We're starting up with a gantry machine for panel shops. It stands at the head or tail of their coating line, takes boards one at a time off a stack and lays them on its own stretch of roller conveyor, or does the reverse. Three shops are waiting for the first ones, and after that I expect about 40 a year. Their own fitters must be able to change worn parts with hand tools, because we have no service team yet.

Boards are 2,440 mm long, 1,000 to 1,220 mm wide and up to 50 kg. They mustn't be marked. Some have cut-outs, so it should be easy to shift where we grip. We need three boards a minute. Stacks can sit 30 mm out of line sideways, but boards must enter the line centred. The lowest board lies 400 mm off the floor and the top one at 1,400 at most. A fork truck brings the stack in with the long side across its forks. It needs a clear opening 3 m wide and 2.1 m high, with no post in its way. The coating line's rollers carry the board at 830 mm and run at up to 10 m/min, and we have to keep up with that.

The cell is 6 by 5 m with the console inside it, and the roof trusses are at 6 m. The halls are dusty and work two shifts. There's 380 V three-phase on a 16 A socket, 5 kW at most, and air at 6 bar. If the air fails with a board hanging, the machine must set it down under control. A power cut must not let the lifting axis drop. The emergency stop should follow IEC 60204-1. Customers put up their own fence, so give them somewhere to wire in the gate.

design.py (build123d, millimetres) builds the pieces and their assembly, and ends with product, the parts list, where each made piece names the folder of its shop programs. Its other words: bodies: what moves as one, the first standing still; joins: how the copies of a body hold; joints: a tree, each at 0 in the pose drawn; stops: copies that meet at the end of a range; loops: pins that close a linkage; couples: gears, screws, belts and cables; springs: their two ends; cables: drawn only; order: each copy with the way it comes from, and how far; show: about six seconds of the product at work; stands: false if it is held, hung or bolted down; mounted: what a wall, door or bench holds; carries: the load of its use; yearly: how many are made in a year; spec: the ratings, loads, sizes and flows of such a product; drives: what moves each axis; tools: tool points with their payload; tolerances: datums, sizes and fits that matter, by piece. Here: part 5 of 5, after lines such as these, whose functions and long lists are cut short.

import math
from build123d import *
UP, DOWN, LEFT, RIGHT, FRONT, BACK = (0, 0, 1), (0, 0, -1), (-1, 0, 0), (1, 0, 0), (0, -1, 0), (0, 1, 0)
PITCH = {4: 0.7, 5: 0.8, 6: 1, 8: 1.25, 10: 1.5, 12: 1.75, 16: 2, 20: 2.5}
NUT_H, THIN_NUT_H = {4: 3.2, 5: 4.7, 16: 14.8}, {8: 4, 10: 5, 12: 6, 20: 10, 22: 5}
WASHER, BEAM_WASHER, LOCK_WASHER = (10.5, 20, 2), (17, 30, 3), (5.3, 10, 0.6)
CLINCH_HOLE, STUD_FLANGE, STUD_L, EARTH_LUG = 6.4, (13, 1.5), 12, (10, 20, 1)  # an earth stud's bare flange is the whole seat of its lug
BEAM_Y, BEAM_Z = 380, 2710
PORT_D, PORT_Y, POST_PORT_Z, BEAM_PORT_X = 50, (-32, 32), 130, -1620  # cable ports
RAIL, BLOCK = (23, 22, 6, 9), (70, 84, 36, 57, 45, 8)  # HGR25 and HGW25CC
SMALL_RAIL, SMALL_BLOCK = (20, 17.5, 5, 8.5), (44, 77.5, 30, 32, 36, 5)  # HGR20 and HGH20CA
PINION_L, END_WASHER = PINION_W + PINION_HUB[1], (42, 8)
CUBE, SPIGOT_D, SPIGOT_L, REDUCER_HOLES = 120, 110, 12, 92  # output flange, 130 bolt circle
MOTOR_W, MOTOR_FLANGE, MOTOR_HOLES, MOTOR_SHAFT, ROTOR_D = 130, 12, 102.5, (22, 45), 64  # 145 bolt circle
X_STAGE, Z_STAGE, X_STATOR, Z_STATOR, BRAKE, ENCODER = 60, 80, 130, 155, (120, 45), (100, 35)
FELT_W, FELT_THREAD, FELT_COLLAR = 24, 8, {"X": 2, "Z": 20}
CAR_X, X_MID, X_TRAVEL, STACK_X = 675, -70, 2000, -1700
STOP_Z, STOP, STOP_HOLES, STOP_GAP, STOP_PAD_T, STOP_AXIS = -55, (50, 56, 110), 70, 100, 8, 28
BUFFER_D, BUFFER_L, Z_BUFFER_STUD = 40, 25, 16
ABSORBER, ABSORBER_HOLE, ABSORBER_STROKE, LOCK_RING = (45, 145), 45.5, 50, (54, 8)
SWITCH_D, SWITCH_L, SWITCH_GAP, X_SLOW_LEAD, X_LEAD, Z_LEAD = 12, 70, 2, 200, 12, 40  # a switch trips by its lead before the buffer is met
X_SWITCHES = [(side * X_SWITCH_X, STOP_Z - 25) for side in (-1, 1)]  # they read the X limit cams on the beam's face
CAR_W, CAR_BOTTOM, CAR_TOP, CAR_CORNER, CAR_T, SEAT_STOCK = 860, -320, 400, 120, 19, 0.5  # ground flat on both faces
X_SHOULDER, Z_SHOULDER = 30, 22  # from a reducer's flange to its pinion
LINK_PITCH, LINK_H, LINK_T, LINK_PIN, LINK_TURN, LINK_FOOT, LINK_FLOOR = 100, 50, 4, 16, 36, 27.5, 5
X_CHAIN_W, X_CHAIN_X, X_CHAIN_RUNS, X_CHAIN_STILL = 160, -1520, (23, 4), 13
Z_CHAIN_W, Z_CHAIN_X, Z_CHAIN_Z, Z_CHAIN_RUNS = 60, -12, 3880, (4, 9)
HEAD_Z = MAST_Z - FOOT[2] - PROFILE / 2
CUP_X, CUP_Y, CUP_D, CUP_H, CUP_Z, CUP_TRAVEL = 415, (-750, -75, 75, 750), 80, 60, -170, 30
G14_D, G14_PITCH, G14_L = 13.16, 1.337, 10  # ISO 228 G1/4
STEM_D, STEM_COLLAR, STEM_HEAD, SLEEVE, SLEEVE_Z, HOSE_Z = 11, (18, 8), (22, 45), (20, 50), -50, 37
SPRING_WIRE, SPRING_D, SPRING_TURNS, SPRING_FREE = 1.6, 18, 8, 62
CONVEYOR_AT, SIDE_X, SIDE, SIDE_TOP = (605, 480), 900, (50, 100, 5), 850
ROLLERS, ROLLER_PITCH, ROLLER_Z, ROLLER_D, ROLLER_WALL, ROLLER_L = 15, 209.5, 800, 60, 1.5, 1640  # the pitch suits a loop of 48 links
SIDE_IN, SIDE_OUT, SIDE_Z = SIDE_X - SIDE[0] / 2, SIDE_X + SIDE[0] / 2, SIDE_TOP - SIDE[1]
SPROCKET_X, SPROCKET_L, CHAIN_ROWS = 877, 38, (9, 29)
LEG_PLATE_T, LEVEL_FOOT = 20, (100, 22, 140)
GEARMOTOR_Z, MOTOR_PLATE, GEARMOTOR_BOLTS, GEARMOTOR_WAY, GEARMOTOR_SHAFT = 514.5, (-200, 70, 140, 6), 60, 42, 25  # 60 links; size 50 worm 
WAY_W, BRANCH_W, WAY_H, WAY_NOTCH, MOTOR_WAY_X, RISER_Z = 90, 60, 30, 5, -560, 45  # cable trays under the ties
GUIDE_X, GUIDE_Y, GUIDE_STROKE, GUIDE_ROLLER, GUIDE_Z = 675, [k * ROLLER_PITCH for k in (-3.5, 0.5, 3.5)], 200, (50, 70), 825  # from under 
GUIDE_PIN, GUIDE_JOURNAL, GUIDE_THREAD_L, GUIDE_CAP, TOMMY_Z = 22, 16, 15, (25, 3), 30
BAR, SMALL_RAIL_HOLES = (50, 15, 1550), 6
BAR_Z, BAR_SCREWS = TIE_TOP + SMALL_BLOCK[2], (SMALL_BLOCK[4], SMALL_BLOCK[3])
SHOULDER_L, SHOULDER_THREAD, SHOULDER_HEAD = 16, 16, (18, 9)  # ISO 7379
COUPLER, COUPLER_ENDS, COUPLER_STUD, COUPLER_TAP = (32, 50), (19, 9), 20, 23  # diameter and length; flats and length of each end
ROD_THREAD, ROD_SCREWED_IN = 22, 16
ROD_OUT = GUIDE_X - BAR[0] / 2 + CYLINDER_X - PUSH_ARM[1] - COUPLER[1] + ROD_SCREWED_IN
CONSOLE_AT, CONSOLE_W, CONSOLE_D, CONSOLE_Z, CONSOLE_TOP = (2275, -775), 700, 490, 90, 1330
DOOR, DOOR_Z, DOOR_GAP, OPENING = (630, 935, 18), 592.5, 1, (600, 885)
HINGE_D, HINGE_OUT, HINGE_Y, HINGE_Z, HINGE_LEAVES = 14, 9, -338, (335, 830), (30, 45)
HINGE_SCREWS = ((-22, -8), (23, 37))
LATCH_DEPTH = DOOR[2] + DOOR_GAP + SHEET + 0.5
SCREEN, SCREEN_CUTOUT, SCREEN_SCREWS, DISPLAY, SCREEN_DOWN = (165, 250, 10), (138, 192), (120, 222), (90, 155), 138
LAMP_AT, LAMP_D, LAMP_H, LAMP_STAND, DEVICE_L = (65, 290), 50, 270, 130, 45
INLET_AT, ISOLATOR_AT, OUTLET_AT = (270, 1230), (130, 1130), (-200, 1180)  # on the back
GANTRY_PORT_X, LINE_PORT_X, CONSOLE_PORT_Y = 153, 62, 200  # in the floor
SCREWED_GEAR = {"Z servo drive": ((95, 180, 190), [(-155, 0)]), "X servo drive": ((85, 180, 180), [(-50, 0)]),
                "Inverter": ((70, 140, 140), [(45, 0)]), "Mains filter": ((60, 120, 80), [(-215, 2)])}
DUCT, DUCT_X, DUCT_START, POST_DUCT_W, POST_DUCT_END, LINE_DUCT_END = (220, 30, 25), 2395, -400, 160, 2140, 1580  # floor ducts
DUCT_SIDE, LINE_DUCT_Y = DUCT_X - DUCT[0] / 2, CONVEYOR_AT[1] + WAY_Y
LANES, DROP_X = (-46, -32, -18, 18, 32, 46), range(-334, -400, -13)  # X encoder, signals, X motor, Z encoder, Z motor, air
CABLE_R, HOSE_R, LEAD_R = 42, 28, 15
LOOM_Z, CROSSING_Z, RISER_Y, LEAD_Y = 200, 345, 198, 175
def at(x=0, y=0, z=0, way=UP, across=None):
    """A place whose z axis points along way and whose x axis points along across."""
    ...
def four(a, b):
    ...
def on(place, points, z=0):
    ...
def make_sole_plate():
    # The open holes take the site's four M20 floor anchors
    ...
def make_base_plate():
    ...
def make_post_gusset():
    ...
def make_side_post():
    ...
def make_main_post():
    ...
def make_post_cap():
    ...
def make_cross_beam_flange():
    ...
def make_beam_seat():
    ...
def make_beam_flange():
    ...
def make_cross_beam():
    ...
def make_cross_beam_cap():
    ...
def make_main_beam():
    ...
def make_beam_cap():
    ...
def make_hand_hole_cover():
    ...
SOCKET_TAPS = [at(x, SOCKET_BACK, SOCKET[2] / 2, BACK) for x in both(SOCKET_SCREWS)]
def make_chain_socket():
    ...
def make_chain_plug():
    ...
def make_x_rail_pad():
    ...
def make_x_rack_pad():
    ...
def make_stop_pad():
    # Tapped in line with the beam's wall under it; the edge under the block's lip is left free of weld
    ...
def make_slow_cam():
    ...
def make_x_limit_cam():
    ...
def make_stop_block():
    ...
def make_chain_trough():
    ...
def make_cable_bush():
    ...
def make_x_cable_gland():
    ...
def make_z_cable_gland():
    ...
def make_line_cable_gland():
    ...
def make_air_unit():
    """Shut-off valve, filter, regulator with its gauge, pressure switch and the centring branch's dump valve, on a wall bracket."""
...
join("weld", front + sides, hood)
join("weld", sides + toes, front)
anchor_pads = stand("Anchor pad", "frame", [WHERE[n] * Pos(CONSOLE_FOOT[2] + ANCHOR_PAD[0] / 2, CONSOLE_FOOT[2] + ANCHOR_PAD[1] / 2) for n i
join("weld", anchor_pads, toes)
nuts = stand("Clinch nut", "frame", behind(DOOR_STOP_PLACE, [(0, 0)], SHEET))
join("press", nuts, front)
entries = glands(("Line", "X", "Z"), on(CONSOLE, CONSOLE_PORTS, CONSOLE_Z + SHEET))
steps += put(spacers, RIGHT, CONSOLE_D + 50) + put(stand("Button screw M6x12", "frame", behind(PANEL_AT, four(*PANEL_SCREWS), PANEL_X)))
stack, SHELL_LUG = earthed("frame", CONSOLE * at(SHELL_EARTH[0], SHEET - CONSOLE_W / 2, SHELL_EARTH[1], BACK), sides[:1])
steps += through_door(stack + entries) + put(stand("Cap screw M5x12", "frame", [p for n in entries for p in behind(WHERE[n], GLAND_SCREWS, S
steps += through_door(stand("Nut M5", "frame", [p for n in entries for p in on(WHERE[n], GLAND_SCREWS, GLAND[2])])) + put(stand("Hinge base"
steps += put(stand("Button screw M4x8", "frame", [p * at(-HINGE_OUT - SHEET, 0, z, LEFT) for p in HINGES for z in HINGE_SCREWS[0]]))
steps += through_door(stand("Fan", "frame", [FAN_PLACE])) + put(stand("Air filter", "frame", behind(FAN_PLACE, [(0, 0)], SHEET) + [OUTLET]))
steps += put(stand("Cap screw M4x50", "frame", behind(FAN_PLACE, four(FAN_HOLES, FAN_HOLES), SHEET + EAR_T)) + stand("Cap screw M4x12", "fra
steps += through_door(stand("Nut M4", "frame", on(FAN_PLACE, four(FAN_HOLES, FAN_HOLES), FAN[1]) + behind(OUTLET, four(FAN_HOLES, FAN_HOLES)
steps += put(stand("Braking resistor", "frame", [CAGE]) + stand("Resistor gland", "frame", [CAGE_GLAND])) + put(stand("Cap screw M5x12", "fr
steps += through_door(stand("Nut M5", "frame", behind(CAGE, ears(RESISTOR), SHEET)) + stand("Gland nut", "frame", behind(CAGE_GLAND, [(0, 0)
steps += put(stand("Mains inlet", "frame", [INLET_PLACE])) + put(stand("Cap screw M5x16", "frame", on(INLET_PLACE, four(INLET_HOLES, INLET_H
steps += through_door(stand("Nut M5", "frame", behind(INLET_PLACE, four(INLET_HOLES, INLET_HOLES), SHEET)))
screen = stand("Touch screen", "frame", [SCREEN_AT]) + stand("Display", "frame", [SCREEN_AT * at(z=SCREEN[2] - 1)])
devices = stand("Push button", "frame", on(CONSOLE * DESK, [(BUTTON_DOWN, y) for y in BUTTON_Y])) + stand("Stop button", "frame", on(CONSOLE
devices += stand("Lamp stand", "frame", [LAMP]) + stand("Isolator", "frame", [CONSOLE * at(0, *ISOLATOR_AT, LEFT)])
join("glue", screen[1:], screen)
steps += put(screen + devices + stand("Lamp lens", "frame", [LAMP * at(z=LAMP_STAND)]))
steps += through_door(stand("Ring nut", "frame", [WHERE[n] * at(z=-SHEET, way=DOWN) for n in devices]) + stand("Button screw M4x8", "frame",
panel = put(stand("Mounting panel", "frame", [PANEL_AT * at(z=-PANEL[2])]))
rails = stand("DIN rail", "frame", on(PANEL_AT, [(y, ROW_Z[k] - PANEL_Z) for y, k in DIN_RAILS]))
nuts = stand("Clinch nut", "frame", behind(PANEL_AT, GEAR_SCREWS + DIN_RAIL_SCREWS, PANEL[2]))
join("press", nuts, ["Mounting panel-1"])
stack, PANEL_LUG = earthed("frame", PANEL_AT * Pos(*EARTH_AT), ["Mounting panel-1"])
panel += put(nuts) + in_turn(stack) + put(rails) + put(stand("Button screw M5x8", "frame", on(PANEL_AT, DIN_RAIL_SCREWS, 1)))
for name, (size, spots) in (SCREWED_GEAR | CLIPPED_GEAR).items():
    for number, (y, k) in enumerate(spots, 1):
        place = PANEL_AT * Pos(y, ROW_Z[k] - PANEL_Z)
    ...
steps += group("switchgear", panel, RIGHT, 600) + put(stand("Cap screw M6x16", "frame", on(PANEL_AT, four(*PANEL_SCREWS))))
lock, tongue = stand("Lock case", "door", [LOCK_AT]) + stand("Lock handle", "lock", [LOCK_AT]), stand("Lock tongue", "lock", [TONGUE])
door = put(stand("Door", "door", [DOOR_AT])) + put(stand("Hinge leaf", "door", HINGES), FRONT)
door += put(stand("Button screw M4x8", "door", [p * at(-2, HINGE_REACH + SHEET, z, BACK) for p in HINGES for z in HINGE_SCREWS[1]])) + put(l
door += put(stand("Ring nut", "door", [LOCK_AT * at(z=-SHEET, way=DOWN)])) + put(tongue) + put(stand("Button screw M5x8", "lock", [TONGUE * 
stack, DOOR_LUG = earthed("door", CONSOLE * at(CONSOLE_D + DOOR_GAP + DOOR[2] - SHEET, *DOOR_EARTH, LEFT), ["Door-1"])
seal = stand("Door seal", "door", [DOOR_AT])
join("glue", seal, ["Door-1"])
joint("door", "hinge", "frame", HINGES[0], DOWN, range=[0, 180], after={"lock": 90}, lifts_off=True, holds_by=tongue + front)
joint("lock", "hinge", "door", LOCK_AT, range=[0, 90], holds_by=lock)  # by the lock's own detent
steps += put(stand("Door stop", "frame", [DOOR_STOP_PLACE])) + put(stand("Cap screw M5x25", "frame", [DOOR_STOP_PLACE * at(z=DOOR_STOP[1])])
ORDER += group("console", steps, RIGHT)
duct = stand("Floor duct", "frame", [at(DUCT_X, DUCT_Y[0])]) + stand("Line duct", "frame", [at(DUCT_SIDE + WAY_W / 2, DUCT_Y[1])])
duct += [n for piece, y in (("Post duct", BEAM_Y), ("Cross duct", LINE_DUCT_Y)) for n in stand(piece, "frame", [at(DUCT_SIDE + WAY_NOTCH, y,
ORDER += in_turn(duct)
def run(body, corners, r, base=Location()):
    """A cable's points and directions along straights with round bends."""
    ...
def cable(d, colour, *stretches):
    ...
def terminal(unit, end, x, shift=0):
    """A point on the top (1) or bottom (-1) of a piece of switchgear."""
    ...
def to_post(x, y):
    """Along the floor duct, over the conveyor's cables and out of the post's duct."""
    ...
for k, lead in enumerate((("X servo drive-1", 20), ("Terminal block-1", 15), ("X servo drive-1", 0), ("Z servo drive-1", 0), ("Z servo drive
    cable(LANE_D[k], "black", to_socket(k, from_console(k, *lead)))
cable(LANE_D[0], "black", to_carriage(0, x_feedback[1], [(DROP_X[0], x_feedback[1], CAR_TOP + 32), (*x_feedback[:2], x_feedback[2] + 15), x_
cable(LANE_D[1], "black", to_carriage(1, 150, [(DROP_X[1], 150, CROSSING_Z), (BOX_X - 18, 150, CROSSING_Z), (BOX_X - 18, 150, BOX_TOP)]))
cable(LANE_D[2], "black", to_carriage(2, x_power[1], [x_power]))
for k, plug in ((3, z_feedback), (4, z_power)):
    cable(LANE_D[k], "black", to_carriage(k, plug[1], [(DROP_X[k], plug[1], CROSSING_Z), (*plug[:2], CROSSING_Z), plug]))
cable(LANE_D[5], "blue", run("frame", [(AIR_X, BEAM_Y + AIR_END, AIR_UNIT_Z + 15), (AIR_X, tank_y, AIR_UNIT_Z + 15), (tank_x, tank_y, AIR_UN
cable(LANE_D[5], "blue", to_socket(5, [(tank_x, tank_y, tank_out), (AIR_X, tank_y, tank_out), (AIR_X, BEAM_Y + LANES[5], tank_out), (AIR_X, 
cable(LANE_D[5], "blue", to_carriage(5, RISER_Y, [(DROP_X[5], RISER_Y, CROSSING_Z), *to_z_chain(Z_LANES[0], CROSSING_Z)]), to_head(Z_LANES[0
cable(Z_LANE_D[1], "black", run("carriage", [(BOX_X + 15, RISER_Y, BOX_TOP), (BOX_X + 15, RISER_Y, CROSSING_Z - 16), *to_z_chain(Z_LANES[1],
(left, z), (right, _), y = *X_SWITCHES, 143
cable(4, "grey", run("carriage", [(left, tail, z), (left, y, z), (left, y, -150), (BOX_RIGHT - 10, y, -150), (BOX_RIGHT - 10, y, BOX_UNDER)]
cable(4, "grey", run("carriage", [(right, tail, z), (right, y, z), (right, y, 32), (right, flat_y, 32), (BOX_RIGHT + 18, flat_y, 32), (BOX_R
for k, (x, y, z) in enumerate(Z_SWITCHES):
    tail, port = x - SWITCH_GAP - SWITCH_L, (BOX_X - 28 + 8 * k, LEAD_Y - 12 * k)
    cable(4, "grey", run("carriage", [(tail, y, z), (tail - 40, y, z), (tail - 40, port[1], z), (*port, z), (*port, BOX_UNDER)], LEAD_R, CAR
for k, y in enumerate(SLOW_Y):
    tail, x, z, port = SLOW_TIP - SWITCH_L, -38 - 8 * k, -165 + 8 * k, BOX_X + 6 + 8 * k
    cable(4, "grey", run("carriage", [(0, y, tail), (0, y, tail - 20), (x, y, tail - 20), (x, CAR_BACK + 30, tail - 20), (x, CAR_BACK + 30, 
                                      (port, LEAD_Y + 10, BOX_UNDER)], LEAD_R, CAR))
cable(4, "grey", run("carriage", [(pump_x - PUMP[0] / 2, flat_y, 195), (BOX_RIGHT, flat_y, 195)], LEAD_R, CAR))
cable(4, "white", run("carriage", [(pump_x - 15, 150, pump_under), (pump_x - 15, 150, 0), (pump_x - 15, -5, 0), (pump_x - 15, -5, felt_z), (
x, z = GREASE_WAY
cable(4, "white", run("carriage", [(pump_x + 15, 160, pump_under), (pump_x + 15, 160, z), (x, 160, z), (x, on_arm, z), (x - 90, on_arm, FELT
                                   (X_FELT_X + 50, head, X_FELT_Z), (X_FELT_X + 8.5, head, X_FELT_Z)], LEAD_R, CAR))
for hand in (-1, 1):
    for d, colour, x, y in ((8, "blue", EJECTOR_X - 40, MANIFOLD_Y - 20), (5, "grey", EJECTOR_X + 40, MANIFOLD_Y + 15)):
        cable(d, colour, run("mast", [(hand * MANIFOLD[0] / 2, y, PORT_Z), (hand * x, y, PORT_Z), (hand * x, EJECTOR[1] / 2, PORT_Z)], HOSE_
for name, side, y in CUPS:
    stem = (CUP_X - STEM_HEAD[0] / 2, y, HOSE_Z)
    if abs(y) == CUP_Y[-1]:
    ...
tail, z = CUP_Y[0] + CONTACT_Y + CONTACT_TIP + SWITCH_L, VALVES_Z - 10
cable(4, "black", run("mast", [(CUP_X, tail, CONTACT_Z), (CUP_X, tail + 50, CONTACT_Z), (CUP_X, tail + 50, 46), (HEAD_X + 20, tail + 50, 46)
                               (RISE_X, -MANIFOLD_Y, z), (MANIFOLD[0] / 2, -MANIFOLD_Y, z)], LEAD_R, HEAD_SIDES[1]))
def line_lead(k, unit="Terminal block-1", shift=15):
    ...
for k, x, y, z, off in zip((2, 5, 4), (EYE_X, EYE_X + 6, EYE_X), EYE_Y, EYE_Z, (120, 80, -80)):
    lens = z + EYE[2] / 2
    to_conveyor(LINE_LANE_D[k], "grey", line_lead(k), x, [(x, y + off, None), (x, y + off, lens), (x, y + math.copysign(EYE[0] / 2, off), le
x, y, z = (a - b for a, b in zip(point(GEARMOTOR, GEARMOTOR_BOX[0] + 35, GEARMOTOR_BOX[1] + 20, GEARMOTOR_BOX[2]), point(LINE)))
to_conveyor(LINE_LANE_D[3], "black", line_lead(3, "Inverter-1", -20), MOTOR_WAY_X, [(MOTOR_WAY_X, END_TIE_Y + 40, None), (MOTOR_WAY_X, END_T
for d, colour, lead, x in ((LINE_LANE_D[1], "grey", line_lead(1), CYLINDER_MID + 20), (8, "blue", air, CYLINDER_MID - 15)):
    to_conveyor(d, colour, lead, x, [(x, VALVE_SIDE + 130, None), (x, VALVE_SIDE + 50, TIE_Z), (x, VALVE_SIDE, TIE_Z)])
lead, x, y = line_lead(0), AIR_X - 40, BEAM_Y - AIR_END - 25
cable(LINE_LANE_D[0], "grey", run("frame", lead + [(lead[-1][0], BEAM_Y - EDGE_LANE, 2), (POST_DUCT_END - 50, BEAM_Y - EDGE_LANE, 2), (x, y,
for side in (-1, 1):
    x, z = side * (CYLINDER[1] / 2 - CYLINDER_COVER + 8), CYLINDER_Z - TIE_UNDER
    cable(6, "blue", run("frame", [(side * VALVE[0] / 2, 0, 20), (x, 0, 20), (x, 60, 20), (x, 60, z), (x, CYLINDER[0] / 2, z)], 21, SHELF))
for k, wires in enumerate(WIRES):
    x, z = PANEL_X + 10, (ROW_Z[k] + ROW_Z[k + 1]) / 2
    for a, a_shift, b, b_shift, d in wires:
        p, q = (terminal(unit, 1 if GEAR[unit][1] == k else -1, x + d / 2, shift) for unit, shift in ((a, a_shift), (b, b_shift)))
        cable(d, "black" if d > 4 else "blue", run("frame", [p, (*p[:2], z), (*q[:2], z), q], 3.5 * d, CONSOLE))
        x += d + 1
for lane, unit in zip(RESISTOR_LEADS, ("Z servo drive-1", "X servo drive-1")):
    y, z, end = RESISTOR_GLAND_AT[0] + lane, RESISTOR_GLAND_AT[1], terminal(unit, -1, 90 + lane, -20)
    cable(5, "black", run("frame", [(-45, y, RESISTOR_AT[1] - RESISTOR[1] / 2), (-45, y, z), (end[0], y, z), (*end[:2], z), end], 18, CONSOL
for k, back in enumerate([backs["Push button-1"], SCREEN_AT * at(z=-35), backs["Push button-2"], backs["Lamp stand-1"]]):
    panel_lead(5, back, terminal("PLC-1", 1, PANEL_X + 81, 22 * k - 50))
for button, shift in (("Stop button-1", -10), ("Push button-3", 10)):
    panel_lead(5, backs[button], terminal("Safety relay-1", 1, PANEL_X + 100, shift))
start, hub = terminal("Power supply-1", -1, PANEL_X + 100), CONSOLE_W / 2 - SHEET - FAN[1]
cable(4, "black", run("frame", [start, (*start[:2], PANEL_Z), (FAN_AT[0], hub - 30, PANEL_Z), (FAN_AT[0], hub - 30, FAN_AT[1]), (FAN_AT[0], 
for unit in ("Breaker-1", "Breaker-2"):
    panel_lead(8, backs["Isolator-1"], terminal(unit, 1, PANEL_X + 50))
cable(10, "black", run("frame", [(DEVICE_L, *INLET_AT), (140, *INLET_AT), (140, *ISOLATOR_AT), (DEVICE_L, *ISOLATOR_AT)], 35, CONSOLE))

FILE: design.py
# Earth wires: from the inlet to the panel's stud, from the earth terminals to the shell, the gantry and the conveyor, and from the shell to the door
on_panel, on_shell, on_door = ([a - b for a, b in zip(lug, point(CONSOLE))] for lug in (PANEL_LUG, SHELL_LUG, DOOR_LUG))
EARTH_Z = LOOM_Z + 30
cable(4, "green", run("frame", [(DEVICE_L, *INLET_AT), (170, *INLET_AT), (170, *on_panel[1:]), on_panel], LEAD_R, CONSOLE))
start = terminal("Terminal block-1", -1, 110, -60)
cable(4, "green", run("frame", [start, (*start[:2], EARTH_Z), (on_shell[0], start[1], EARTH_Z), (*on_shell[:2], EARTH_Z), on_shell], LEAD_R, CONSOLE))
y, z = 15 - OPENING[0] / 2, DOOR_Z - OPENING[1] / 2 + 25
cable(4, "green", run("frame", [on_shell, (*on_shell[:2], z), (on_shell[0], y, z), (CONSOLE_D, y, z)], LEAD_R, CONSOLE), run("door", [(*on_door[:2], EARTH_Z), on_door], LEAD_R, CONSOLE))
start, x = point(CONSOLE, *terminal("Terminal block-1", -1, 95, -25)), CONSOLE_AT[0] + GANTRY_PORT_X + LANES[5]
y = CONSOLE_AT[1] + CONSOLE_PORT_Y
cable(5, "green", run("frame", [start, (*start[:2], EARTH_Z), (x, start[1], EARTH_Z), (x, y, EARTH_Z), (x, y, 7), *to_post(x, BEAM_Y + LANES[5]),
                                (POST_DUCT_END - 100, POST_LUG[1], POST_PORT_Z), (*POST_LUG[:2], POST_PORT_Z), POST_LUG], 18))
lead = line_lead(6)
x, y = lead[-1][0], LINE_DUCT_Y + lead[-1][0] - DUCT_SIDE - WAY_W / 2
cable(5, "green", run("frame", lead + [(x, y, 2.5), (LINE_LUG[0], y, 2.5), (*LINE_LUG[:2], 2.5), LINE_LUG], 18))


# ======================================================================== One loading cycle
def chain_pose(axis, runs, still, travel):
    """The links' bends; the first hinge and one near the far end take up what the links' straightness leaves."""
    now, drawn = link_headings(runs, travel), link_headings(runs)
    return {f"{axis} link {k}": round(now[k] - now[k - 1] - drawn[k] + drawn[k - 1], 2) for k in range(still + 1, len(now) - 1) if k != len(now) - 4}


def glide(*stations):
    """Steps along (x, z) stations, with a step wherever a chain link starts to turn."""
    steps = []
    for a, b in zip(stations, stations[1:]):
        marks = {round((v - p) / (q - p), 6) for p, q in zip(a, b) for v in range(-X_TRAVEL, X_TRAVEL, 2 * LINK_PITCH) if min(p, q) < v < max(p, q)}
        for before, f in zip([0, *sorted(marks)], [*sorted(marks), 1]):
            x, z = (round(p + f * (q - p), 1) for p, q in zip(a, b))
            move = {"X": x, "Z": z, **chain_pose("X", X_CHAIN_RUNS, X_CHAIN_STILL, x), **chain_pose("Z", Z_CHAIN_RUNS, 1, -z)}
            steps.append({"move": move, "seconds": round(max((f - before) * math.dist(a, b) / 1100, 0.1), 2), "steady": True})
    return steps


STACK, LAID = (STACK_X, -800), (CONVEYOR_AT[0] - CAR_X, ROLLER_Z + ROLLER_D / 2 + 18 - HEAD_Z - CUP_Z)
# Lifting and travel take turns, to stay within the mains supply
SHOW = glide((0, 0), (STACK[0], 0), STACK) + [{"light": True, "seconds": 0.3}]
SHOW += glide(STACK, (STACK[0], -200), (LAID[0], -200), LAID, (LAID[0], 0), (0, 0))
SHOW += [{"move": {"centring": GUIDE_STROKE}, "seconds": 0.5}, {"move": {"centring": 0}, "seconds": 0.4}, {"move": {"conveyor": 360}, "seconds": 0.8, "steady": True}]


def copies_of(piece, name):
    return [place * piece for place in PLACES[name]]


if __name__ == "__main__":
    assembly = Compound(children=[
        *copies_of(make_sole_plate(), "Sole plate"),  # Sole plate
        *copies_of(make_base_plate(), "Base plate"),  # Base plate
        *copies_of(make_side_post(), "Side post"),  # Side post
        *copies_of(make_post_cap(), "Post cap"),  # Post cap
        *copies_of(make_post_gusset(), "Post gusset"),  # Post gusset
        *copies_of(make_bolt(20, 40), "Bolt M20x40"),  # Bolt M20x40
        *copies_of(make_main_post(), "Main post"),  # Main post
        *copies_of(make_beam_seat(), "Beam seat"),  # Beam seat
        *copies_of(make_x_cable_gland(), "X cable gland"),  # X cable gland
        *copies_of(make_z_cable_gland(), "Z cable gland"),  # Z cable gland
        *copies_of(make_earth_stud(), "Earth stud"),  # Earth stud
        *copies_of(make_earth_lug(), "Earth lug"),  # Earth lug
        *copies_of(make_lock_washer(), "Lock washer"),  # Lock washer
        *copies_of(make_nut(5), "Nut M5"),  # Nut M5
        *copies_of(make_cap_screw(5, 10), "Cap screw M5x10"),  # Cap screw M5x10
        *copies_of(make_air_unit(), "Air unit"),  # Air unit
        *copies_of(make_air_reservoir(), "Air reservoir"),  # Air reservoir
        *copies_of(make_cap_screw(6, 10), "Cap screw M6x10"),  # Cap screw M6x10
        *copies_of(make_cross_beam(), "Cross beam"),  # Cross beam
        *copies_of(make_cross_beam_cap(), "Cross beam cap"),  # Cross beam cap
        *copies_of(make_cross_beam_flange(), "Cross beam flange"),  # Cross beam flange
        *copies_of(make_washer(BEAM_WASHER), "Washer M16"),  # Washer M16
        *copies_of(make_bolt(16, 40), "Bolt M16x40"),  # Bolt M16x40
        *copies_of(make_main_beam(), "Main beam"),  # Main beam
        *copies_of(make_beam_cap(), "Beam cap"),  # Beam cap
        *copies_of(make_beam_flange(), "Beam flange"),  # Beam flange
        *copies_of(make_x_rail_pad(), "X rail pad"),  # X rail pad
        *copies_of(make_x_rack_pad(), "X rack pad"),  # X rack pad
        *copies_of(make_stop_pad(), "Stop pad"),  # Stop pad
        *copies_of(make_x_limit_cam(), "X limit cam"),  # X limit cam
        *copies_of(make_slow_cam(), "Slow cam"),  # Slow cam
        *copies_of(make_hand_hole_cover(), "Hand hole cover"),  # Hand hole cover
        *copies_of(make_chain_socket(), "Chain socket"),  # Chain socket
        *copies_of(make_chain_plug(), "Chain plug"),  # Chain plug
        *copies_of(make_cable_bush(), "Cable bush"),  # Cable bush
        *copies_of(make_x_rail(), "X rail"),  # X rail
        *copies_of(make_cap_screw(6, 25), "Cap screw M6x25"),  # Cap screw M6x25
        *copies_of(make_x_rack(), "X rack"),  # X rack
        *copies_of(make_cap_screw(8, 30), "Cap screw M8x30"),  # Cap screw M8x30
        *copies_of(make_dowel(10, 40), "Dowel 10x40"),  # Dowel 10x40
        *copies_of(make_dowel(12, 40), "Dowel 12x40"),  # Dowel 12x40
        *copies_of(make_ball_block(), "Ball block"),  # Ball block
        *copies_of(make_stop_block(), "Stop block"),  # Stop block
        *copies_of(make_cap_screw(10, 60), "Cap screw M10x60"),  # Cap screw M10x60
        *copies_of(make_x_buffer(), "X buffer"),  # X buffer
        *copies_of(make_lock_ring(), "Lock ring"),  # Lock ring
        *copies_of(make_chain_trough(), "Chain trough"),  # Chain trough
        *copies_of(make_button_screw(6, 12), "Button screw M6x12"),  # Button screw M6x12
        *copies_of(make_x_striker(), "X striker"),  # X striker
        *copies_of(make_carriage_plate(), "Carriage plate"),  # Carriage plate
        *copies_of(make_cap_screw(8, 45), "Cap screw M8x45"),  # Cap screw M8x45
        *copies_of(make_felt_arm(), "Felt arm"),  # Felt arm
        *copies_of(make_felt_axle("X"), "Felt axle"),  # Felt axle

        *copies_of(make_felt_axle("Z"), "Long felt axle"),  # Long felt axle
        *copies_of(make_felt_pinion(), "Felt pinion"),  # Felt pinion
        *copies_of(make_drive_pedestal(), "Drive pedestal"),  # Drive pedestal
        *copies_of(make_buffer_arm(), "Buffer arm"),  # Buffer arm
        *copies_of(make_cap_screw(10, 40), "Cap screw M10x40"),  # Cap screw M10x40
        *copies_of(make_z_buffer(), "Z buffer"),  # Z buffer
        *copies_of(make_z_block_bracket(), "Z block bracket"),  # Z block bracket
        *copies_of(make_x_drive_plate(), "X drive plate"),  # X drive plate
        *copies_of(make_x_reducer(), "X reducer"),  # X reducer
        *copies_of(make_x_reducer_output(), "X reducer output"),  # X reducer output
        *copies_of(make_x_reducer_input(), "X reducer input"),  # X reducer input
        *copies_of(make_pinion(), "Pinion"),  # Pinion
        *copies_of(make_x_rotor(), "X rotor"),  # X rotor
        *copies_of(make_x_motor(), "X motor"),  # X motor
        *copies_of(make_brake(), "X brake"),  # X brake
        *copies_of(make_encoder(), "X encoder"),  # X encoder
        *copies_of(make_sunk_screw(10, 30), "Sunk screw M10x30"),  # Sunk screw M10x30
        *copies_of(make_key(), "Key"),  # Key
        *copies_of(make_end_washer(), "End washer"),  # End washer
        *copies_of(make_sunk_screw(8, 25), "Sunk screw M8x25"),  # Sunk screw M8x25
        *copies_of(make_cap_screw(8, 25), "Cap screw M8x25"),  # Cap screw M8x25
        *copies_of(make_washer(), "Washer M10"),  # Washer M10
        *copies_of(make_cap_screw(10, 35), "Cap screw M10x35"),  # Cap screw M10x35
        *copies_of(make_jack_block(), "Jack block"),  # Jack block
        *copies_of(make_thin_nut(8), "Thin nut M8"),  # Thin nut M8
        *copies_of(make_bolt(8, 40), "Bolt M8x40"),  # Bolt M8x40
        *copies_of(make_cap_screw(6, 30), "Cap screw M6x30"),  # Cap screw M6x30
        *copies_of(make_z_drive_plate(), "Z drive plate"),  # Z drive plate
        *copies_of(make_z_reducer(), "Z reducer"),  # Z reducer
        *copies_of(make_z_reducer_output(), "Z reducer output"),  # Z reducer output
        *copies_of(make_z_reducer_input(), "Z reducer input"),  # Z reducer input
        *copies_of(make_z_rotor(), "Z rotor"),  # Z rotor
        *copies_of(make_z_motor(), "Z motor"),  # Z motor
        *copies_of(make_brake(), "Z brake"),  # Z brake
        *copies_of(make_encoder(), "Z encoder"),  # Z encoder
        *copies_of(make_drip_tray(), "Drip tray"),  # Drip tray
        *copies_of(make_sensor_box(), "Sensor box"),  # Sensor box
        *copies_of(make_grease_pump(), "Grease pump"),  # Grease pump
        *copies_of(make_switch_bracket(), "Switch bracket"),  # Switch bracket
        *copies_of(make_slow_bracket(), "Slow bracket"),  # Slow bracket
        *copies_of(make_cap_screw(6, 16), "Cap screw M6x16"),  # Cap screw M6x16
        *copies_of(make_proximity_switch(), "Proximity switch"),  # Proximity switch
        *copies_of(make_thin_nut(12), "Switch nut"),  # Switch nut
        *copies_of(make_mast(), "Mast"),  # Mast
        *copies_of(make_mast_foot(), "Mast foot"),  # Mast foot
        *copies_of(make_mast_gusset(), "Mast gusset"),  # Mast gusset
        *copies_of(make_mast_cap(), "Mast cap"),  # Mast cap
        *copies_of(make_z_rail_pad(), "Z rail pad"),  # Z rail pad
        *copies_of(make_dog_pad(), "Dog pad"),  # Dog pad
        *copies_of(make_z_rack_pad(), "Z rack pad"),  # Z rack pad
        *copies_of(make_z_rack_ledge(), "Z rack ledge"),  # Z rack ledge
        *copies_of(make_cap_screw(8, 12), "Cap screw M8x12"),  # Cap screw M8x12
        *copies_of(make_z_cam(), "Z cam"),  # Z cam
        *copies_of(make_limit_cam(), "Limit cam"),  # Limit cam
        *copies_of(make_z_rail(), "Z rail"),  # Z rail
        *copies_of(make_z_rack(), "Z rack"),  # Z rack
        *copies_of(make_stop_dog(), "Stop dog"),  # Stop dog
        *copies_of(make_cap_screw(8, 90), "Cap screw M8x90"),  # Cap screw M8x90
        *copies_of(make_slot_nut(), "Slot nut"),  # Slot nut
        *copies_of(make_cross_profile(), "Cross profile"),  # Cross profile
        *copies_of(make_long_profile(), "Long profile"),  # Long profile
        *copies_of(make_profile_cap(), "Profile cap"),  # Profile cap
        *copies_of(make_button_screw(8, 16), "Button screw M8x16"),  # Button screw M8x16
        *copies_of(make_corner_bracket(), "Corner bracket"),  # Corner bracket
        *copies_of(make_cup_bracket(), "Cup bracket"),  # Cup bracket
        *copies_of(make_contact_bracket(), "Contact bracket"),  # Contact bracket
        *copies_of(make_valve_plate(), "Valve plate"),  # Valve plate
        *copies_of(make_cap_screw(8, 20), "Cap screw M8x20"),  # Cap screw M8x20
        *copies_of(make_cap_screw(8, 16), "Cap screw M8x16"),  # Cap screw M8x16
        *copies_of(make_manifold(), "Manifold"),  # Manifold
        *copies_of(make_ejector(), "Ejector"),  # Ejector
        *copies_of(make_stem_sleeve(), "Stem sleeve"),  # Stem sleeve
        *copies_of(make_cup_stem(), "Cup stem"),  # Cup stem
        *copies_of(make_stem_spring(), "Stem spring"),  # Stem spring
        *copies_of(make_thin_nut(20), "Sleeve nut"),  # Sleeve nut
        *copies_of(make_suction_cup(), "Suction cup"),  # Suction cup
        *copies_of(make_x_chain_hanger(), "X chain hanger"),  # X chain hanger
        *copies_of(make_z_chain_hanger(), "Z chain hanger"),  # Z chain hanger
        *copies_of(make_x_chain_end(), "X chain end"),  # X chain end
        *copies_of(make_x_chain_link(), "X chain link"),  # X chain link
        *copies_of(make_cap_screw(5, 16), "Cap screw M5x16"),  # Cap screw M5x16
        *copies_of(make_z_chain_end(), "Z chain end"),  # Z chain end
        *copies_of(make_z_chain_link(), "Z chain link"),  # Z chain link
        *copies_of(make_cover_front(), "Cover front"),  # Cover front
        *copies_of(make_cover_left(), "Cover left"),  # Cover left
        *copies_of(make_cover_right(), "Cover right"),  # Cover right
        *copies_of(make_cover_lug(), "Cover lug"),  # Cover lug
        *copies_of(make_leg(), "Leg"),  # Leg
        *copies_of(make_leg_plate(), "Leg plate"),  # Leg plate
        *copies_of(make_side_tie(), "Side tie"),  # Side tie
        *copies_of(make_end_tie(), "End tie"),  # End tie
        *copies_of(make_upright(), "Upright"),  # Upright
        *copies_of(make_upper_tie(), "Upper tie"),  # Upper tie
        *copies_of(make_rail_tie(), "Rail tie"),  # Rail tie
        *copies_of(make_bridge(), "Bridge"),  # Bridge
        *copies_of(make_drive_side_member(), "Drive side member"),  # Drive side member
        *copies_of(make_idle_side_member(), "Idle side member"),  # Idle side member
        *copies_of(make_guard_lug(), "Guard lug"),  # Guard lug
        *copies_of(make_member_cap(), "Member cap"),  # Member cap
        *copies_of(make_finger_strip(), "Finger strip"),  # Finger strip
        *copies_of(make_pivot_post(), "Pivot post"),  # Pivot post
        *copies_of(make_cylinder_plate(), "Cylinder plate"),  # Cylinder plate
        *copies_of(make_gearmotor_plate(), "Gearmotor plate"),  # Gearmotor plate
        *copies_of(make_eye_arm(), "Eye arm"),  # Eye arm
        *copies_of(make_cross_tray(), "Cross tray"),  # Cross tray
        *copies_of(make_rear_tray(), "Rear tray"),  # Rear tray
        *copies_of(make_front_tray(), "Front tray"),  # Front tray
        *copies_of(make_riser_duct(), "Riser duct"),  # Riser duct
        *copies_of(make_nut(16), "Nut M16"),  # Nut M16
        *copies_of(make_levelling_foot(), "Levelling foot"),  # Levelling foot
        *copies_of(make_centring_rail(), "Centring rail"),  # Centring rail
        *copies_of(make_centring_lever(), "Centring lever"),  # Centring lever
        *copies_of(make_pivot_bush(), "Pivot bush"),  # Pivot bush
        *copies_of(make_shoulder_screw(), "Shoulder screw"),  # Shoulder screw
        *copies_of(make_centring_block(), "Centring block"),  # Centring block
        *copies_of(make_guide_bar(), "Guide bar"),  # Guide bar
        *copies_of(make_cap_screw(5, 20), "Cap screw M5x20"),  # Cap screw M5x20
        *copies_of(make_centring_link(), "Centring link"),  # Centring link
        *copies_of(make_guide_roller(), "Guide roller"),  # Guide roller
        *copies_of(make_guide_pin(), "Guide pin"),  # Guide pin
        *copies_of(make_guide_cap(), "Guide cap"),  # Guide cap
        *copies_of(make_cylinder(), "Cylinder"),  # Cylinder
        *copies_of(make_piston_rod(), "Piston rod"),  # Piston rod
        *copies_of(make_rod_coupler(), "Rod coupler"),  # Rod coupler
        *copies_of(make_thin_nut(10), "Rod nut"),  # Rod nut
        *copies_of(make_cylinder_foot(), "Cylinder foot"),  # Cylinder foot
        *copies_of(make_push_arm(), "Push arm"),  # Push arm
        *copies_of(make_centring_valve(), "Centring valve"),  # Centring valve
        *copies_of(make_photo_eye(), "Photo eye"),  # Photo eye
        *copies_of(make_gearmotor(), "Gearmotor"),  # Gearmotor
        *copies_of(make_gearmotor_shaft(), "Gearmotor shaft"),  # Gearmotor shaft
        *copies_of(make_drive_sprocket(), "Drive sprocket"),  # Drive sprocket
        *copies_of(make_bolt(8, 16), "Bolt M8x16"),  # Bolt M8x16
        *copies_of(make_roller_tube(), "Roller tube"),  # Roller tube
        *copies_of(make_roller_hub(), "Roller hub"),  # Roller hub
        *copies_of(make_twin_sprocket(), "Twin sprocket"),  # Twin sprocket
        *copies_of(make_roller_axle(), "Roller axle"),  # Roller axle
        *copies_of(make_bearing_outer(), "Bearing outer"),  # Bearing outer
        *copies_of(make_bearing_inner(), "Bearing inner"),  # Bearing inner
        *copies_of(make_axle_spacer(), "Axle spacer"),  # Axle spacer
        *copies_of(make_drive_chain(), "Drive chain"),  # Drive chain
        *copies_of(make_chain_loop(), "Chain loop"),  # Chain loop
        *copies_of(make_bolt(8, 20), "Bolt M8x20"),  # Bolt M8x20
        *copies_of(make_chain_guard(), "Chain guard"),  # Chain guard
        *copies_of(make_button_screw(5, 8), "Button screw M5x8"),  # Button screw M5x8
        *copies_of(make_drive_guard(), "Drive guard"),  # Drive guard
        *copies_of(make_console_hood(), "Console hood"),  # Console hood
        *copies_of(make_console_front(), "Console front"),  # Console front
        *copies_of(make_console_side(), "Console side"),  # Console side
        *copies_of(make_console_fan_side(), "Console fan side"),  # Console fan side
        *copies_of(make_console_foot(), "Console foot"),  # Console foot
        *copies_of(make_anchor_pad(), "Anchor pad"),  # Anchor pad
        *copies_of(make_panel_spacer(), "Panel spacer"),  # Panel spacer
        *copies_of(make_line_cable_gland(), "Line cable gland"),  # Line cable gland
        *copies_of(make_cap_screw(5, 12), "Cap screw M5x12"),  # Cap screw M5x12
        *copies_of(make_hinge_base(), "Hinge base"),  # Hinge base
        *copies_of(make_button_screw(4, 8), "Button screw M4x8"),  # Button screw M4x8
        *copies_of(make_fan(), "Fan"),  # Fan
        *copies_of(make_air_filter(), "Air filter"),  # Air filter
        *copies_of(make_cap_screw(4, 50), "Cap screw M4x50"),  # Cap screw M4x50
        *copies_of(make_cap_screw(4, 12), "Cap screw M4x12"),  # Cap screw M4x12
        *copies_of(make_nut(4), "Nut M4"),  # Nut M4
        *copies_of(make_mains_inlet(), "Mains inlet"),  # Mains inlet
        *copies_of(make_touch_screen(), "Touch screen"),  # Touch screen
        *copies_of(make_display(), "Display"),  # Display
        *copies_of(make_push_button(), "Push button"),  # Push button
        *copies_of(make_stop_button(), "Stop button"),  # Stop button
        *copies_of(make_lamp_stand(), "Lamp stand"),  # Lamp stand
        *copies_of(make_isolator(), "Isolator"),  # Isolator
        *copies_of(make_lamp_lens(), "Lamp lens"),  # Lamp lens
        *copies_of(make_thin_nut(22), "Ring nut"),  # Ring nut
        *copies_of(make_mounting_panel(), "Mounting panel"),  # Mounting panel
        *copies_of(make_din_rail(), "DIN rail"),  # DIN rail
        *copies_of(make_clinch_nut(), "Clinch nut"),  # Clinch nut
        *copies_of(make_braking_resistor(), "Braking resistor"),  # Braking resistor
        *copies_of(make_resistor_gland(), "Resistor gland"),  # Resistor gland
        *copies_of(make_thin_nut(20), "Gland nut"),  # Gland nut
        *copies_of(make_screwed_gear("Z servo drive"), "Z servo drive"),  # Z servo drive
        *copies_of(make_screwed_gear("X servo drive"), "X servo drive"),  # X servo drive
        *copies_of(make_screwed_gear("Inverter"), "Inverter"),  # Inverter
        *copies_of(make_screwed_gear("Mains filter"), "Mains filter"),  # Mains filter
        *copies_of(make_clipped_gear("Terminal block"), "Terminal block"),  # Terminal block
        *copies_of(make_clipped_gear("Contactor"), "Contactor"),  # Contactor
        *copies_of(make_clipped_gear("Safety relay"), "Safety relay"),  # Safety relay
        *copies_of(make_clipped_gear("Brake relay"), "Brake relay"),  # Brake relay
        *copies_of(make_clipped_gear("Gate relay"), "Gate relay"),  # Gate relay
        *copies_of(make_clipped_gear("PLC"), "PLC"),  # PLC
        *copies_of(make_clipped_gear("Power supply"), "Power supply"),  # Power supply
        *copies_of(make_clipped_gear("Breaker"), "Breaker"),  # Breaker
        *copies_of(make_lock_case(), "Lock case"),  # Lock case
        *copies_of(make_lock_handle(), "Lock handle"),  # Lock handle
        *copies_of(make_lock_tongue(), "Lock tongue"),  # Lock tongue
        *copies_of(make_door(), "Door"),  # Door
        *copies_of(make_hinge_leaf(), "Hinge leaf"),  # Hinge leaf
        *copies_of(make_door_seal(), "Door seal"),  # Door seal
        *copies_of(make_door_stop(), "Door stop"),  # Door stop
        *copies_of(make_cap_screw(5, 25), "Cap screw M5x25"),  # Cap screw M5x25
        *copies_of(make_floor_duct(), "Floor duct"),  # Floor duct
        *copies_of(make_post_duct(), "Post duct"),  # Post duct
        *copies_of(make_line_duct(), "Line duct"),  # Line duct
        *copies_of(make_cross_duct(), "Cross duct"),  # Cross duct
    ])

WHITE, YELLOW, BLACK, ZINC, STEEL, NAVY, GREEN = "#f7f7fa paint", "#fdfb9e paint", "#14162e paint", "zinc steel", "steel", "#1c1e44 plastic", "#12b41e paint"
S235, DC01, ALUMINIUM = "mild steel S235", "steel DC01", "aluminium 6061-T6"


def made(material, finish, *names):
    return {n: {"folder": n.lower().replace(" ", "_"), "material": material, "finish": finish, **({"threads": PLANNED[n]} if n in PLANNED else {})} for n in names}


def bought(name, finish, grams, material="steel", threads=None):
    return {"bought": name, "finish": finish, "material": material, "grams": grams, **({"threads": threads} if threads else {})}


def threads(d, depth, places, male=False, pitch=None):
    return [{"male": male, "d": d, "pitch": pitch or PITCH[d], "from": point(p), "to": point(p, 0, 0, -depth)} for p in places]


def servo_pieces(axis, gearing, servo, stage, grams):
    mouth = at(0, CUBE / 2 + stage, -CUBE / 2, BACK)
    end = at(z={"X": X_SHOULDER, "Z": Z_SHOULDER}[axis] + PINION_L - 1)
    tapped = threads(8, 18, on(mouth, four(MOTOR_HOLES, MOTOR_HOLES))) + threads(10, 20, on(at(), four(REDUCER_HOLES, REDUCER_HOLES)))
    return {f"{axis} reducer": bought(gearing, "#4a4f5e paint", grams[0], threads=tapped), f"{axis} reducer output": bought(gearing, STEEL, 2000, threads=threads(8, 24, [end])),
            f"{axis} reducer input": bought(gearing, STEEL, 700), f"{axis} motor": bought(servo, BLACK, grams[1]), f"{axis} rotor": bought(servo, STEEL, grams[2]),
            f"{axis} encoder": bought(servo, "black plastic", 300, "PBT-GF30"), f"{axis} brake": bought(servo, BLACK, 1700)}


GUIDE, SMALL_GUIDE = "linear ball guide, HGR25 rail with HGW25CC blocks", "linear ball guide, HGR20 rail with HGH20CA block"
PLUNGER, CYLINDER_NAME = f"spring plunger G1/4, M20x1.5 sleeve, 30 mm stroke, spring free length {SPRING_FREE}", "air cylinder ISO 15552, bore 32, stroke 200, rod 20 longer, 6 bar"
GEARMOTOR_NAME, HINGE_NAME, LOCK_NAME = "worm gear motor size 50, 20:1, 380 V 0.75 kW, 70 rpm", "lift-off cabinet hinge, 75 mm, 180 degrees", "key-locking quarter-turn cabinet lock with detent"
SCREEN_NAME, LAMP_NAME, FELT_NAME = "touch screen 7 inch, 24 V 8 W, with brass inserts", "signal tower lamp, 24 V 3 W", "felt lubricating pinion module 3, 18 teeth, on its axle"
CONNECTOR_NAME = "keyed modular heavy-duty connector 500 V 16 A: two motor, two encoder, one signal and one air module"
PLANNED = {"Carriage plate": threads(SWITCH_D, CAR_T, on(at(z=CAR_T), X_SWITCHES), pitch=1),
           "Guide bar": threads(12, BAR[1], [at(0, y, BAR[1]) for y in GUIDE_Y]), "Guide pin": threads(12, GUIDE_THREAD_L - 3, [at(z=-3)], True)}
PANEL_THREAD = threads(22, 15, [at()], True, 1)
RATINGS = {"Z servo drive": ("servo drive 380 V 3 kW, 8 A, 24 A peak, safe torque off", 2700),
           "X servo drive": ("servo drive 380 V 1.5 kW, 5 A, 15 A peak, safe torque off", 2200), "Inverter": ("inverter 380 V 0.75 kW, 2.5 A, safe torque off", 1100),
           "Mains filter": ("three-phase mains filter 380 V 20 A", 900), "Terminal block": ("DIN rail terminal strip, two tiers, 48 ways, 20 A, with earth terminals and 2 A fuse terminals", 450), "Contactor": ("contactor 380 V 25 A, coil 24 V", 450),
           "Safety relay": ("two-channel safety relay 24 V 5 W with monitored reset, instant and 0.5 s delayed contacts", 350),
           "Brake relay": ("force-guided relay 24 V 6 A with suppressor", 80), "Gate relay": ("force-guided relay 24 V 6 A with suppressor", 80), "PLC": ("PLC 24 V 12 W, 24 inputs, 16 outputs, 2 axes", 600),
           "Power supply": ("power supply 380 V to 24 V, 240 W", 1000), "Breaker": ("three-pole circuit breaker 380 V 16 A", 350)}
STANDARDS = {"Cap screw": "ISO4762", "Button screw": "ISO7380", "Sunk screw": "ISO10642", "Bolt": "ISO4017", "Nut": "ISO4032", "Thin nut": "ISO4035", "Washer": "ISO7089", "Dowel": "ISO2338"}

product = {
    "name": "Gantry panel loading and unloading machine",
    "yearly": 40,
    "pieces": {
        **made(S235, WHITE, "Sole plate", "Base plate", "Post gusset", "Side post", "Main post", "Post cap", "Cross beam flange", "Beam seat", "Beam flange", "Cross beam", "Cross beam cap",
               "Main beam", "Beam cap", "X rail pad", "X rack pad", "Stop pad", "Stop block", "Carriage plate", "X chain hanger", "Z chain hanger", "Mast", "Mast cap", "Mast foot", "Mast gusset",
               "Z rail pad", "Z rack pad", "Z cam", "Limit cam", "Dog pad", "Drive side member", "Idle side member", "Member cap", "Guard lug", "Leg", "Upright", "Side tie", "End tie", "Upper tie",
               "Rail tie", "Bridge", "Leg plate", "Gearmotor plate", "Cylinder plate", "Pivot post", "Finger strip", "Z rack ledge", "Slow cam", "X limit cam", "Eye arm", "Anchor pad"),
        **made(S235, "blackened steel", "X drive plate", "Z drive plate", "Jack block", "X striker", "Buffer arm", "End washer", "Centring lever", "Centring link", "Push arm",
               "Cup bracket", "Contact bracket", "Roller hub"),
        **made(S235, ZINC, "Switch bracket", "Guide cap", "Axle spacer", "Panel spacer", "Slow bracket", "Felt arm", "Door stop"),
        **made(S235, BLACK, "Guide bar"),
        **made(S235, "#ececf2 paint", "Roller tube"),
        **made("steel C45", ZINC, "Guide pin"),
        **made("steel C45", STEEL, "Roller axle"),
        **made(S235, "#3f9a6a paint", "Stop dog"),
        **made(DC01, YELLOW, "Cover front", "Cover left", "Cover right", "Cover lug"),
        **made(DC01, WHITE, "Chain guard", "Drive guard", "Console side", "Console hood", "Console front", "Console foot", "Floor duct", "Console fan side", "Hand hole cover",
               "Post duct", "Line duct", "Cross duct", "Riser duct", "Cross tray", "Rear tray", "Front tray"),
        **made(DC01, BLACK, "Chain trough", "Drip tray"),
        **made(DC01, "#e2d0d4 paint", "Door"),
        **made("acetal (POM)", "#b4b2a6 plastic", "Guide roller"),
        **made("galvanised steel DX51D", ZINC, "Mounting panel"),
        **made(ALUMINIUM, "aluminium", "Z block bracket", "Drive pedestal"),
        **made(ALUMINIUM, "black anodised aluminium", "Valve plate"),
        **made("aluminium 6063-T6", "#22244e anodised aluminium", "Long profile", "Cross profile"),

        **{n: {"bought": f"{STANDARDS[n.rpartition(' ')[0]]} {n.rpartition(' ')[2]}"} for n in PLACES if n.rpartition(" ")[0] in STANDARDS},
        "Switch nut": {"bought": "ISO4035 M12x1"},
        "Sleeve nut": {"bought": "ISO4035 M20x1.5"},
        "Rod nut": {"bought": "ISO4035 M10x1.25"},
        "Gland nut": {"bought": "ISO4035 M20x1.5"},
        "Bearing inner": {"bought": "BEARING 6202"},
        "Bearing outer": {"bought": "BEARING 6202"},
        "Ring nut": bought("panel ring nut M22x1", "black plastic", 3, "PA6", threads(22, THIN_NUT_H[22], [at(way=DOWN)], pitch=1)),
        "Slot nut": bought("T-slot nut M8, slot 8", ZINC, 20, threads=threads(8, 11, [at(z=-1)])),
        "Key": bought("parallel key DIN 6885 A 10x8x32", STEEL, 19),
        "X rail": bought(GUIDE, STEEL, 8400),
        "Z rail": bought(GUIDE, STEEL, 7100),
        "Ball block": bought(GUIDE, STEEL, 590, threads=threads(BLOCK[5], 14, on(at(z=BLOCK[2]), four(BLOCK[4], BLOCK[3])))),
        "Centring rail": bought(SMALL_GUIDE, "blackened steel", 750),
        "Centring block": bought(SMALL_GUIDE, "blackened steel", 300, threads=threads(SMALL_BLOCK[5], 6, on(at(z=SMALL_BLOCK[2]), four(*BAR_SCREWS)))),
        "X rack": bought("rack module 3, 29 x 29 x 2450, C45, hardened and ground", "#a9a9a0 steel", 13900),
        "Z rack": bought("rack module 3, 29 x 29 x 1838, C45, hardened and ground", "#a9a9a0 steel", 10400),
        "Pinion": bought("pinion module 3, 20 teeth, case-hardened and ground", STEEL, 530),
        **servo_pieces("X", "right-angle planetary reducer size 120, 7:1", "AC servo motor 380 V 1.5 kW, 4.8 N m, 3000 rpm, 17-bit absolute encoder, 24 V spring brake 9 N m", X_STAGE, (8300, 5000, 2000)),
        **servo_pieces("Z", "right-angle planetary reducer size 120, 15:1", "AC servo motor 380 V 2.5 kW, 8 N m, 3000 rpm, 17-bit absolute encoder, 24 V spring brake 16 N m", Z_STAGE, (10000, 6400, 2600)),
        "Felt pinion": bought(FELT_NAME, "grey felt", 20, "felt"),
        "Felt axle": bought(FELT_NAME, STEEL, 35, threads=threads(8, FELT_THREAD, [at()], True)),
        "Long felt axle": bought(FELT_NAME, STEEL, 65, threads=threads(8, FELT_THREAD, [at()], True)),
        "X buffer": bought("emergency shock absorber M45x1.5, stroke 50, 1360 J, with polyurethane head", "blackened steel", 1300,
                           threads=threads(*ABSORBER, [at(z=STOP_GAP - BUFFER_L - ABSORBER_STROKE)], True, 1.5)),
        "Lock ring": bought("slotted lock ring M45x1.5", "blackened steel", 44, threads=threads(ABSORBER[0], LOCK_RING[1], [at(way=DOWN)], pitch=1.5)),
        "Z buffer": bought("polyurethane buffer 40 x 25 on a steel M8 stud", NAVY, 55, "polyurethane rubber", threads(8, Z_BUFFER_STUD, [at()], True)),
        "Proximity switch": bought("inductive proximity switch M12x1, flush, 4 mm range, 24 V", "nickel", 35, "brass", threads(SWITCH_D, SWITCH_L, [at(way=DOWN)], True, 1)),
        "Sensor box": bought("sensor distribution box, M12 sockets, 24 V 4 A", "dark grey plastic", 400, "PBT-GF30"),
        "Grease pump": bought("two-outlet grease pump 24 V 5 W", "dark grey plastic", 1200, "PA6"),
        "Air unit": bought("air preparation unit G3/8: shut-off valve, filter, regulator, gauge, pressure switch, and a branch with dump valve 24 V 3 W", "grey paint", 1300, "aluminium"),
        "Air reservoir": bought("air reservoir 10 litres, 16 bar, with inlet check valve and drain cock", WHITE, 6500),
        "Chain socket": bought(CONNECTOR_NAME, "grey paint", 450, "aluminium", threads(5, 12, SOCKET_TAPS)),
        "Chain plug": bought(CONNECTOR_NAME, "grey paint", 450, "aluminium"),
        **{f"{n} cable gland": bought(f"split multi-cable gland with cord grip, flanged, 50 mm, {ways} ways", "black plastic", 20, "PA6") for n, ways in (("X", 3), ("Z", 3), ("Line", 7))},
        "Cable bush": bought("snap bushing 50 mm", "black plastic", 7, "PA6"),
        **{f"{axis} chain {part}": bought(f"drag chain {LINK_H} x {w}, pitch {LINK_PITCH}", NAVY, grams, "PA6-GF30") for axis, w, grams in (("X", X_CHAIN_W, 150), ("Z", Z_CHAIN_W, 100)) for part in ("link", "end")},
        "Profile cap": bought("end cap for 60 x 60 profile", "#55554a plastic", 15, "PA6"),
        "Corner bracket": bought("die-cast corner bracket 60, slot 8", "aluminium", 90, "aluminium"),
        "Stem sleeve": bought(PLUNGER, "#124a34 paint", 60, threads=threads(SLEEVE[0], SLEEVE[1], [at(way=DOWN)], True, 1.5)),
        "Cup stem": bought(PLUNGER, GREEN, 170, threads=threads(G14_D, G14_L, [at()], True, G14_PITCH)),
        "Stem spring": bought(PLUNGER, GREEN, 9, "spring steel"),
        "Suction cup": bought("silicone-free polyurethane suction cup 80 mm with G1/4 insert and self-closing flow valve", "#0e4a30 rubber", 90, "polyurethane rubber", threads(G14_D, 13, [at(z=CUP_H)], pitch=G14_PITCH)),
        "Manifold": bought("air and signal distributor, 24 V", "dark grey plastic", 250, "PBT-GF30"),
        "Ejector": bought("vacuum ejector with normally open air valve, which sucks on without current, blow-off, check valves, filter and vacuum switch, 24 V 3 W", "white plastic", 550, "PBT-GF30"),
        "Levelling foot": bought("levelling foot 100 mm, M16", "blackened steel", 700, threads=threads(16, 100, [at(z=LEVEL_FOOT[2])], True)),
        "Twin sprocket": bought("weld-on twin sprocket 08B-1, 15 teeth, low-carbon steel", "blackened steel", 260),
        "Drive sprocket": bought("sprocket 08B-1, 15 teeth, bore 25 with keyway", "blackened steel", 470),
        "Chain loop": bought("roller chain 08B-1, 48 links", "blackened steel", 300),
        "Drive chain": bought("roller chain 08B-1, 60 links", "blackened steel", 380),
        "Gearmotor": bought(GEARMOTOR_NAME, "#4a5f8e paint", 12500, threads=threads(8, 14, on(at(way=LEFT), four(GEARMOTOR_BOLTS, GEARMOTOR_BOLTS)))),
        "Gearmotor shaft": bought(GEARMOTOR_NAME, STEEL, 1500, threads=threads(8, 24, [at(z=SPROCKET_X - SIDE_IN + MOTOR_PLATE[3] + SPROCKET_L - 1)])),
        "Photo eye": bought("diffuse photoelectric sensor with background suppression, 24 V", "black plastic", 40, "PBT-GF30"),
        "Shoulder screw": bought("shoulder screw ISO 7379 12 x 16, M10", "blackened steel", 40, threads=threads(10, SHOULDER_THREAD, [at()], True)),
        "Pivot bush": bought("flanged plain bearing bush ISO 3547, 12 x 14 x 15, bronze with PTFE lining", "bronze", 6, "bronze"),
        "Cylinder": bought(CYLINDER_NAME, "#16304e paint", 900, "aluminium", threads(6, 16, CYLINDER_TAPS)),
        "Cylinder foot": bought("foot mounting ISO 15552 MS1, size 32", ZINC, 70),
        "Piston rod": bought(CYLINDER_NAME, "chrome", 360, threads=threads(10, ROD_THREAD, [at(z=ROD_OUT)], True, 1.25)),
        "Rod coupler": bought("self-aligning rod coupler M10x1.25, 1 mm offset, 4 degrees", ZINC, 210,
                              threads=threads(10, COUPLER_TAP, [at(z=COUPLER[1])], pitch=1.25) + threads(10, COUPLER_STUD, [at()], True, 1.25)),
        "Centring valve": bought("5/3 solenoid valve, centre exhausted, with throttles, 24 V 3 W", "black plastic", 200, "aluminium"),
        "Hinge base": bought(HINGE_NAME, BLACK, 40, "zinc", threads(4, 9, [at(-HINGE_OUT, 0, z, LEFT) for z in HINGE_SCREWS[0]])),
        "Hinge leaf": bought(HINGE_NAME, BLACK, 50, "zinc", threads(4, 9, [at(-2, HINGE_REACH, z, BACK) for z in HINGE_SCREWS[1]])),
        "Lock case": bought(LOCK_NAME, BLACK, 150, "zinc", PANEL_THREAD),
        "Lock handle": bought(LOCK_NAME, BLACK, 80, "zinc", threads(5, 10, [at(z=-LATCH_DEPTH - 2.8, way=DOWN)])),
        "Lock tongue": bought("cam tongue 42 mm for a quarter-turn", ZINC, 22),
        "Touch screen": bought(SCREEN_NAME, NAVY, 900, "ABS V0", threads(4, 8, on(at(way=DOWN), four(*SCREEN_SCREWS)))),
        "Display": bought(SCREEN_NAME, "#10e6f0 plastic", 40, "glass"),
        "Push button": bought("push button 22 mm, 24 V", NAVY, 25, "PA6", PANEL_THREAD),
        "Stop button": bought("emergency stop button 22 mm, two break contacts, 24 V", "#b01420 plastic", 50, "PA6", PANEL_THREAD),
        "Lamp stand": bought(LAMP_NAME, "#0e4a30 plastic", 200, "PC", PANEL_THREAD),
        "Lamp lens": bought(LAMP_NAME, "#10e818 plastic", 150, "PC"),
        "Isolator": bought("rotary main switch 380 V 25 A", "red plastic", 150, "PA6 V0", PANEL_THREAD),
        "Mains inlet": bought("five-pole mains inlet IEC 60309, 380 V 16 A", "red plastic", 150, "PA6 V0"),
        "Fan": bought("fan 120 x 38, 24 V 6 W", "black plastic", 280, "PBT-GF30"),
        "Air filter": bought("louvred cabinet filter 150 x 150 with G3 mat, IP54", "light grey plastic", 150, "ABS V0"),
        "Braking resistor": bought("twin braking resistor in a slotted cage, 50 ohm 500 W and 100 ohm 200 W, with thermal cut-outs", ZINC, 3000),
        "Resistor gland": bought("cable gland M20x1.5 with cord grip, 2 ways", "black plastic", 10, "PA6", threads(20, 14, [at()], True, 1.5)),
        "Door seal": bought("self-adhesive hollow EPDM sponge door seal, 8 x 24 free", "black rubber", 200, "foam"),
        "DIN rail": bought("DIN rail EN 60715 35 x 7.5 x 180", ZINC, 60),
        "Lock washer": bought("toothed lock washer DIN 6798 A M5", ZINC, 0.3, "spring steel"),
        "Clinch nut": {"bought": "CLINCH M5"},
        "Earth stud": bought("earthing weld stud M5x12 with 13 mm flange", "copper", 3, threads=threads(5, STUD_L - STUD_FLANGE[1], [at(z=STUD_L)], True)),
        "Earth lug": bought("earth ring terminal M5", "brass", 1.4, "brass"),
        **{n: bought(name, "dark grey plastic" if n in SCREWED_GEAR else "light grey plastic", grams, "PC V0") for n, (name, grams) in RATINGS.items()},
    },
    "bodies": BODIES,
    "joins": JOINS,
    "joints": JOINTS,
    "stops": STOPS,
    "loops": LOOPS,
    "couples": COUPLES,
    "springs": SPRINGS,
    "tolerances": {"together": [["Beam seat", "Beam flange"]]},
    "drives": [
        {"joint": "X", "by": ["X motor-1", "X rotor-1"], "rated": 1040, "peak": 3000, "speed": 1345, "brake": True},  # 4.8 N m x 7 x 0.93 on a 30 mm radius; on a power cut the brake stops it in 0.25 m
        {"joint": "Z", "by": ["Z motor-1", "Z rotor-1"], "rated": 3660, "peak": 8000, "speed": 628, "brake": True},  # 8 N m x 15 x 0.92 on a 30 mm radius; the brake holds three times mast and panel
        {"joint": "conveyor", "by": gearmotor, "rated": 60, "peak": 80, "speed": 420},
        {"joint": "centring", "by": cylinder, "rated": 410, "peak": 480, "speed": 200},
    ],

    "tools": [{"on": "Mast foot-1", "at": point(HEAD, 0, 0, CUP_Z), "payload_kg": 50}],
    # 380 V three-phase, 16 A: inlet, isolator, breaker 1, filter and both contactors in series, then
    #   X servo drive (5 A, 15 A peak) -> 11 mm cable, 4 x 1.5 + 2 x 0.75 -> X motor and brake; X encoder -> 8 mm cable -> the same drive
    #   Z servo drive (8 A, 24 A peak) -> 12 mm cable, 4 x 1.5 + 2 x 1 -> Z motor and brake; Z encoder -> 8 mm cable; each servo drive -> 5 mm cable -> its braking resistor
    #   inverter (2.5 A) -> 10 mm cable, 4 x 1.5 -> gearmotor. Each motor is earthed by its cable's fourth core. All that goes through the X chain plugs in inside the beam.
    # Earth: inlet -> its own stud on the mounting panel -> rail -> earth terminals -> studs on the shell, the door, the main post and the conveyor.
    # 24 V, 10 A: breaker 2 and the power supply feed PLC, safety relay and fan, and through them and 2 A fuses
    #   both brake relays in series -> each servo drive's own brake output (1 A) -> the pair in its motor's cable -> brake
    #   PLC -> terminal block -> 10 mm trunk -> sensor box -> four limit switches, two X slow-down switches, the Z home switch and the grease pump. Z homes upward first, then X.
    #   sensor box -> 8 mm cable in the Z chain -> manifold -> both ejectors with their vacuum switches, and the stack switch
    # The stop button opens the safety relay, for a stop of category 1 (IEC 60204-1); the ejectors stay on.
    #   At once: quick stop of all three drives (X in 0.25 s and 180 mm), a signal to the PLC, and 24 V off the centring and dump valves, which each vent the cylinder.
    #   After 0.5 s: safe torque off of all three drives, both contactors and both brake relays.
    #   Button 3 is the monitored reset; it acts only through the break contacts of both contactors and both brake relays.
    # The site fences the cell; its gate switch and light curtain go by the terminal block into the same relay
    #   PLC -> gate relay -> terminal block -> the gates' locks, which need current to open; the relay closes only while both vacuum switches read no panel
    # Air, 6 bar from the site's line: air unit -> reservoir -> 10 mm hose through both chains -> manifold -> ejectors -> 8 mm hoses -> cups; air unit -> dump valve -> centring valve -> cylinder.
    # If the line fails, the pressure switch has the panel set down (4 s at most) on the reservoir's 7 s of air.
    "cables": CABLES,
    "order": ORDER,
    "show": SHOW,
    "carries": [{"on": [f"Cup stem-{k + 1}" for k in range(len(CUPS))], "newtons": 500}, {"on": [f"Roller tube-{k + 1}" for k in range(3, ROLLERS)], "newtons": 500}],
    "stands": False,
    "mounted": anchored + feet + toes + duct,  # soles, console and ducts are anchored; the conveyor stands on the same floor by its weight
    "spec": {"grams": 1840000,
             "volts": 380, "watts": 5000,
             "flows": [{"of": "air", "bar": 0.6, "in": point(HEAD, CUP_X, CUP_Y[1], CUP_Z + CUP_H / 2), "out": point(HEAD, CUP_X - STEM_HEAD[0] / 2 + 2, CUP_Y[1], HOSE_Z), "bore": 4}]},  # a cup's vacuum way
}
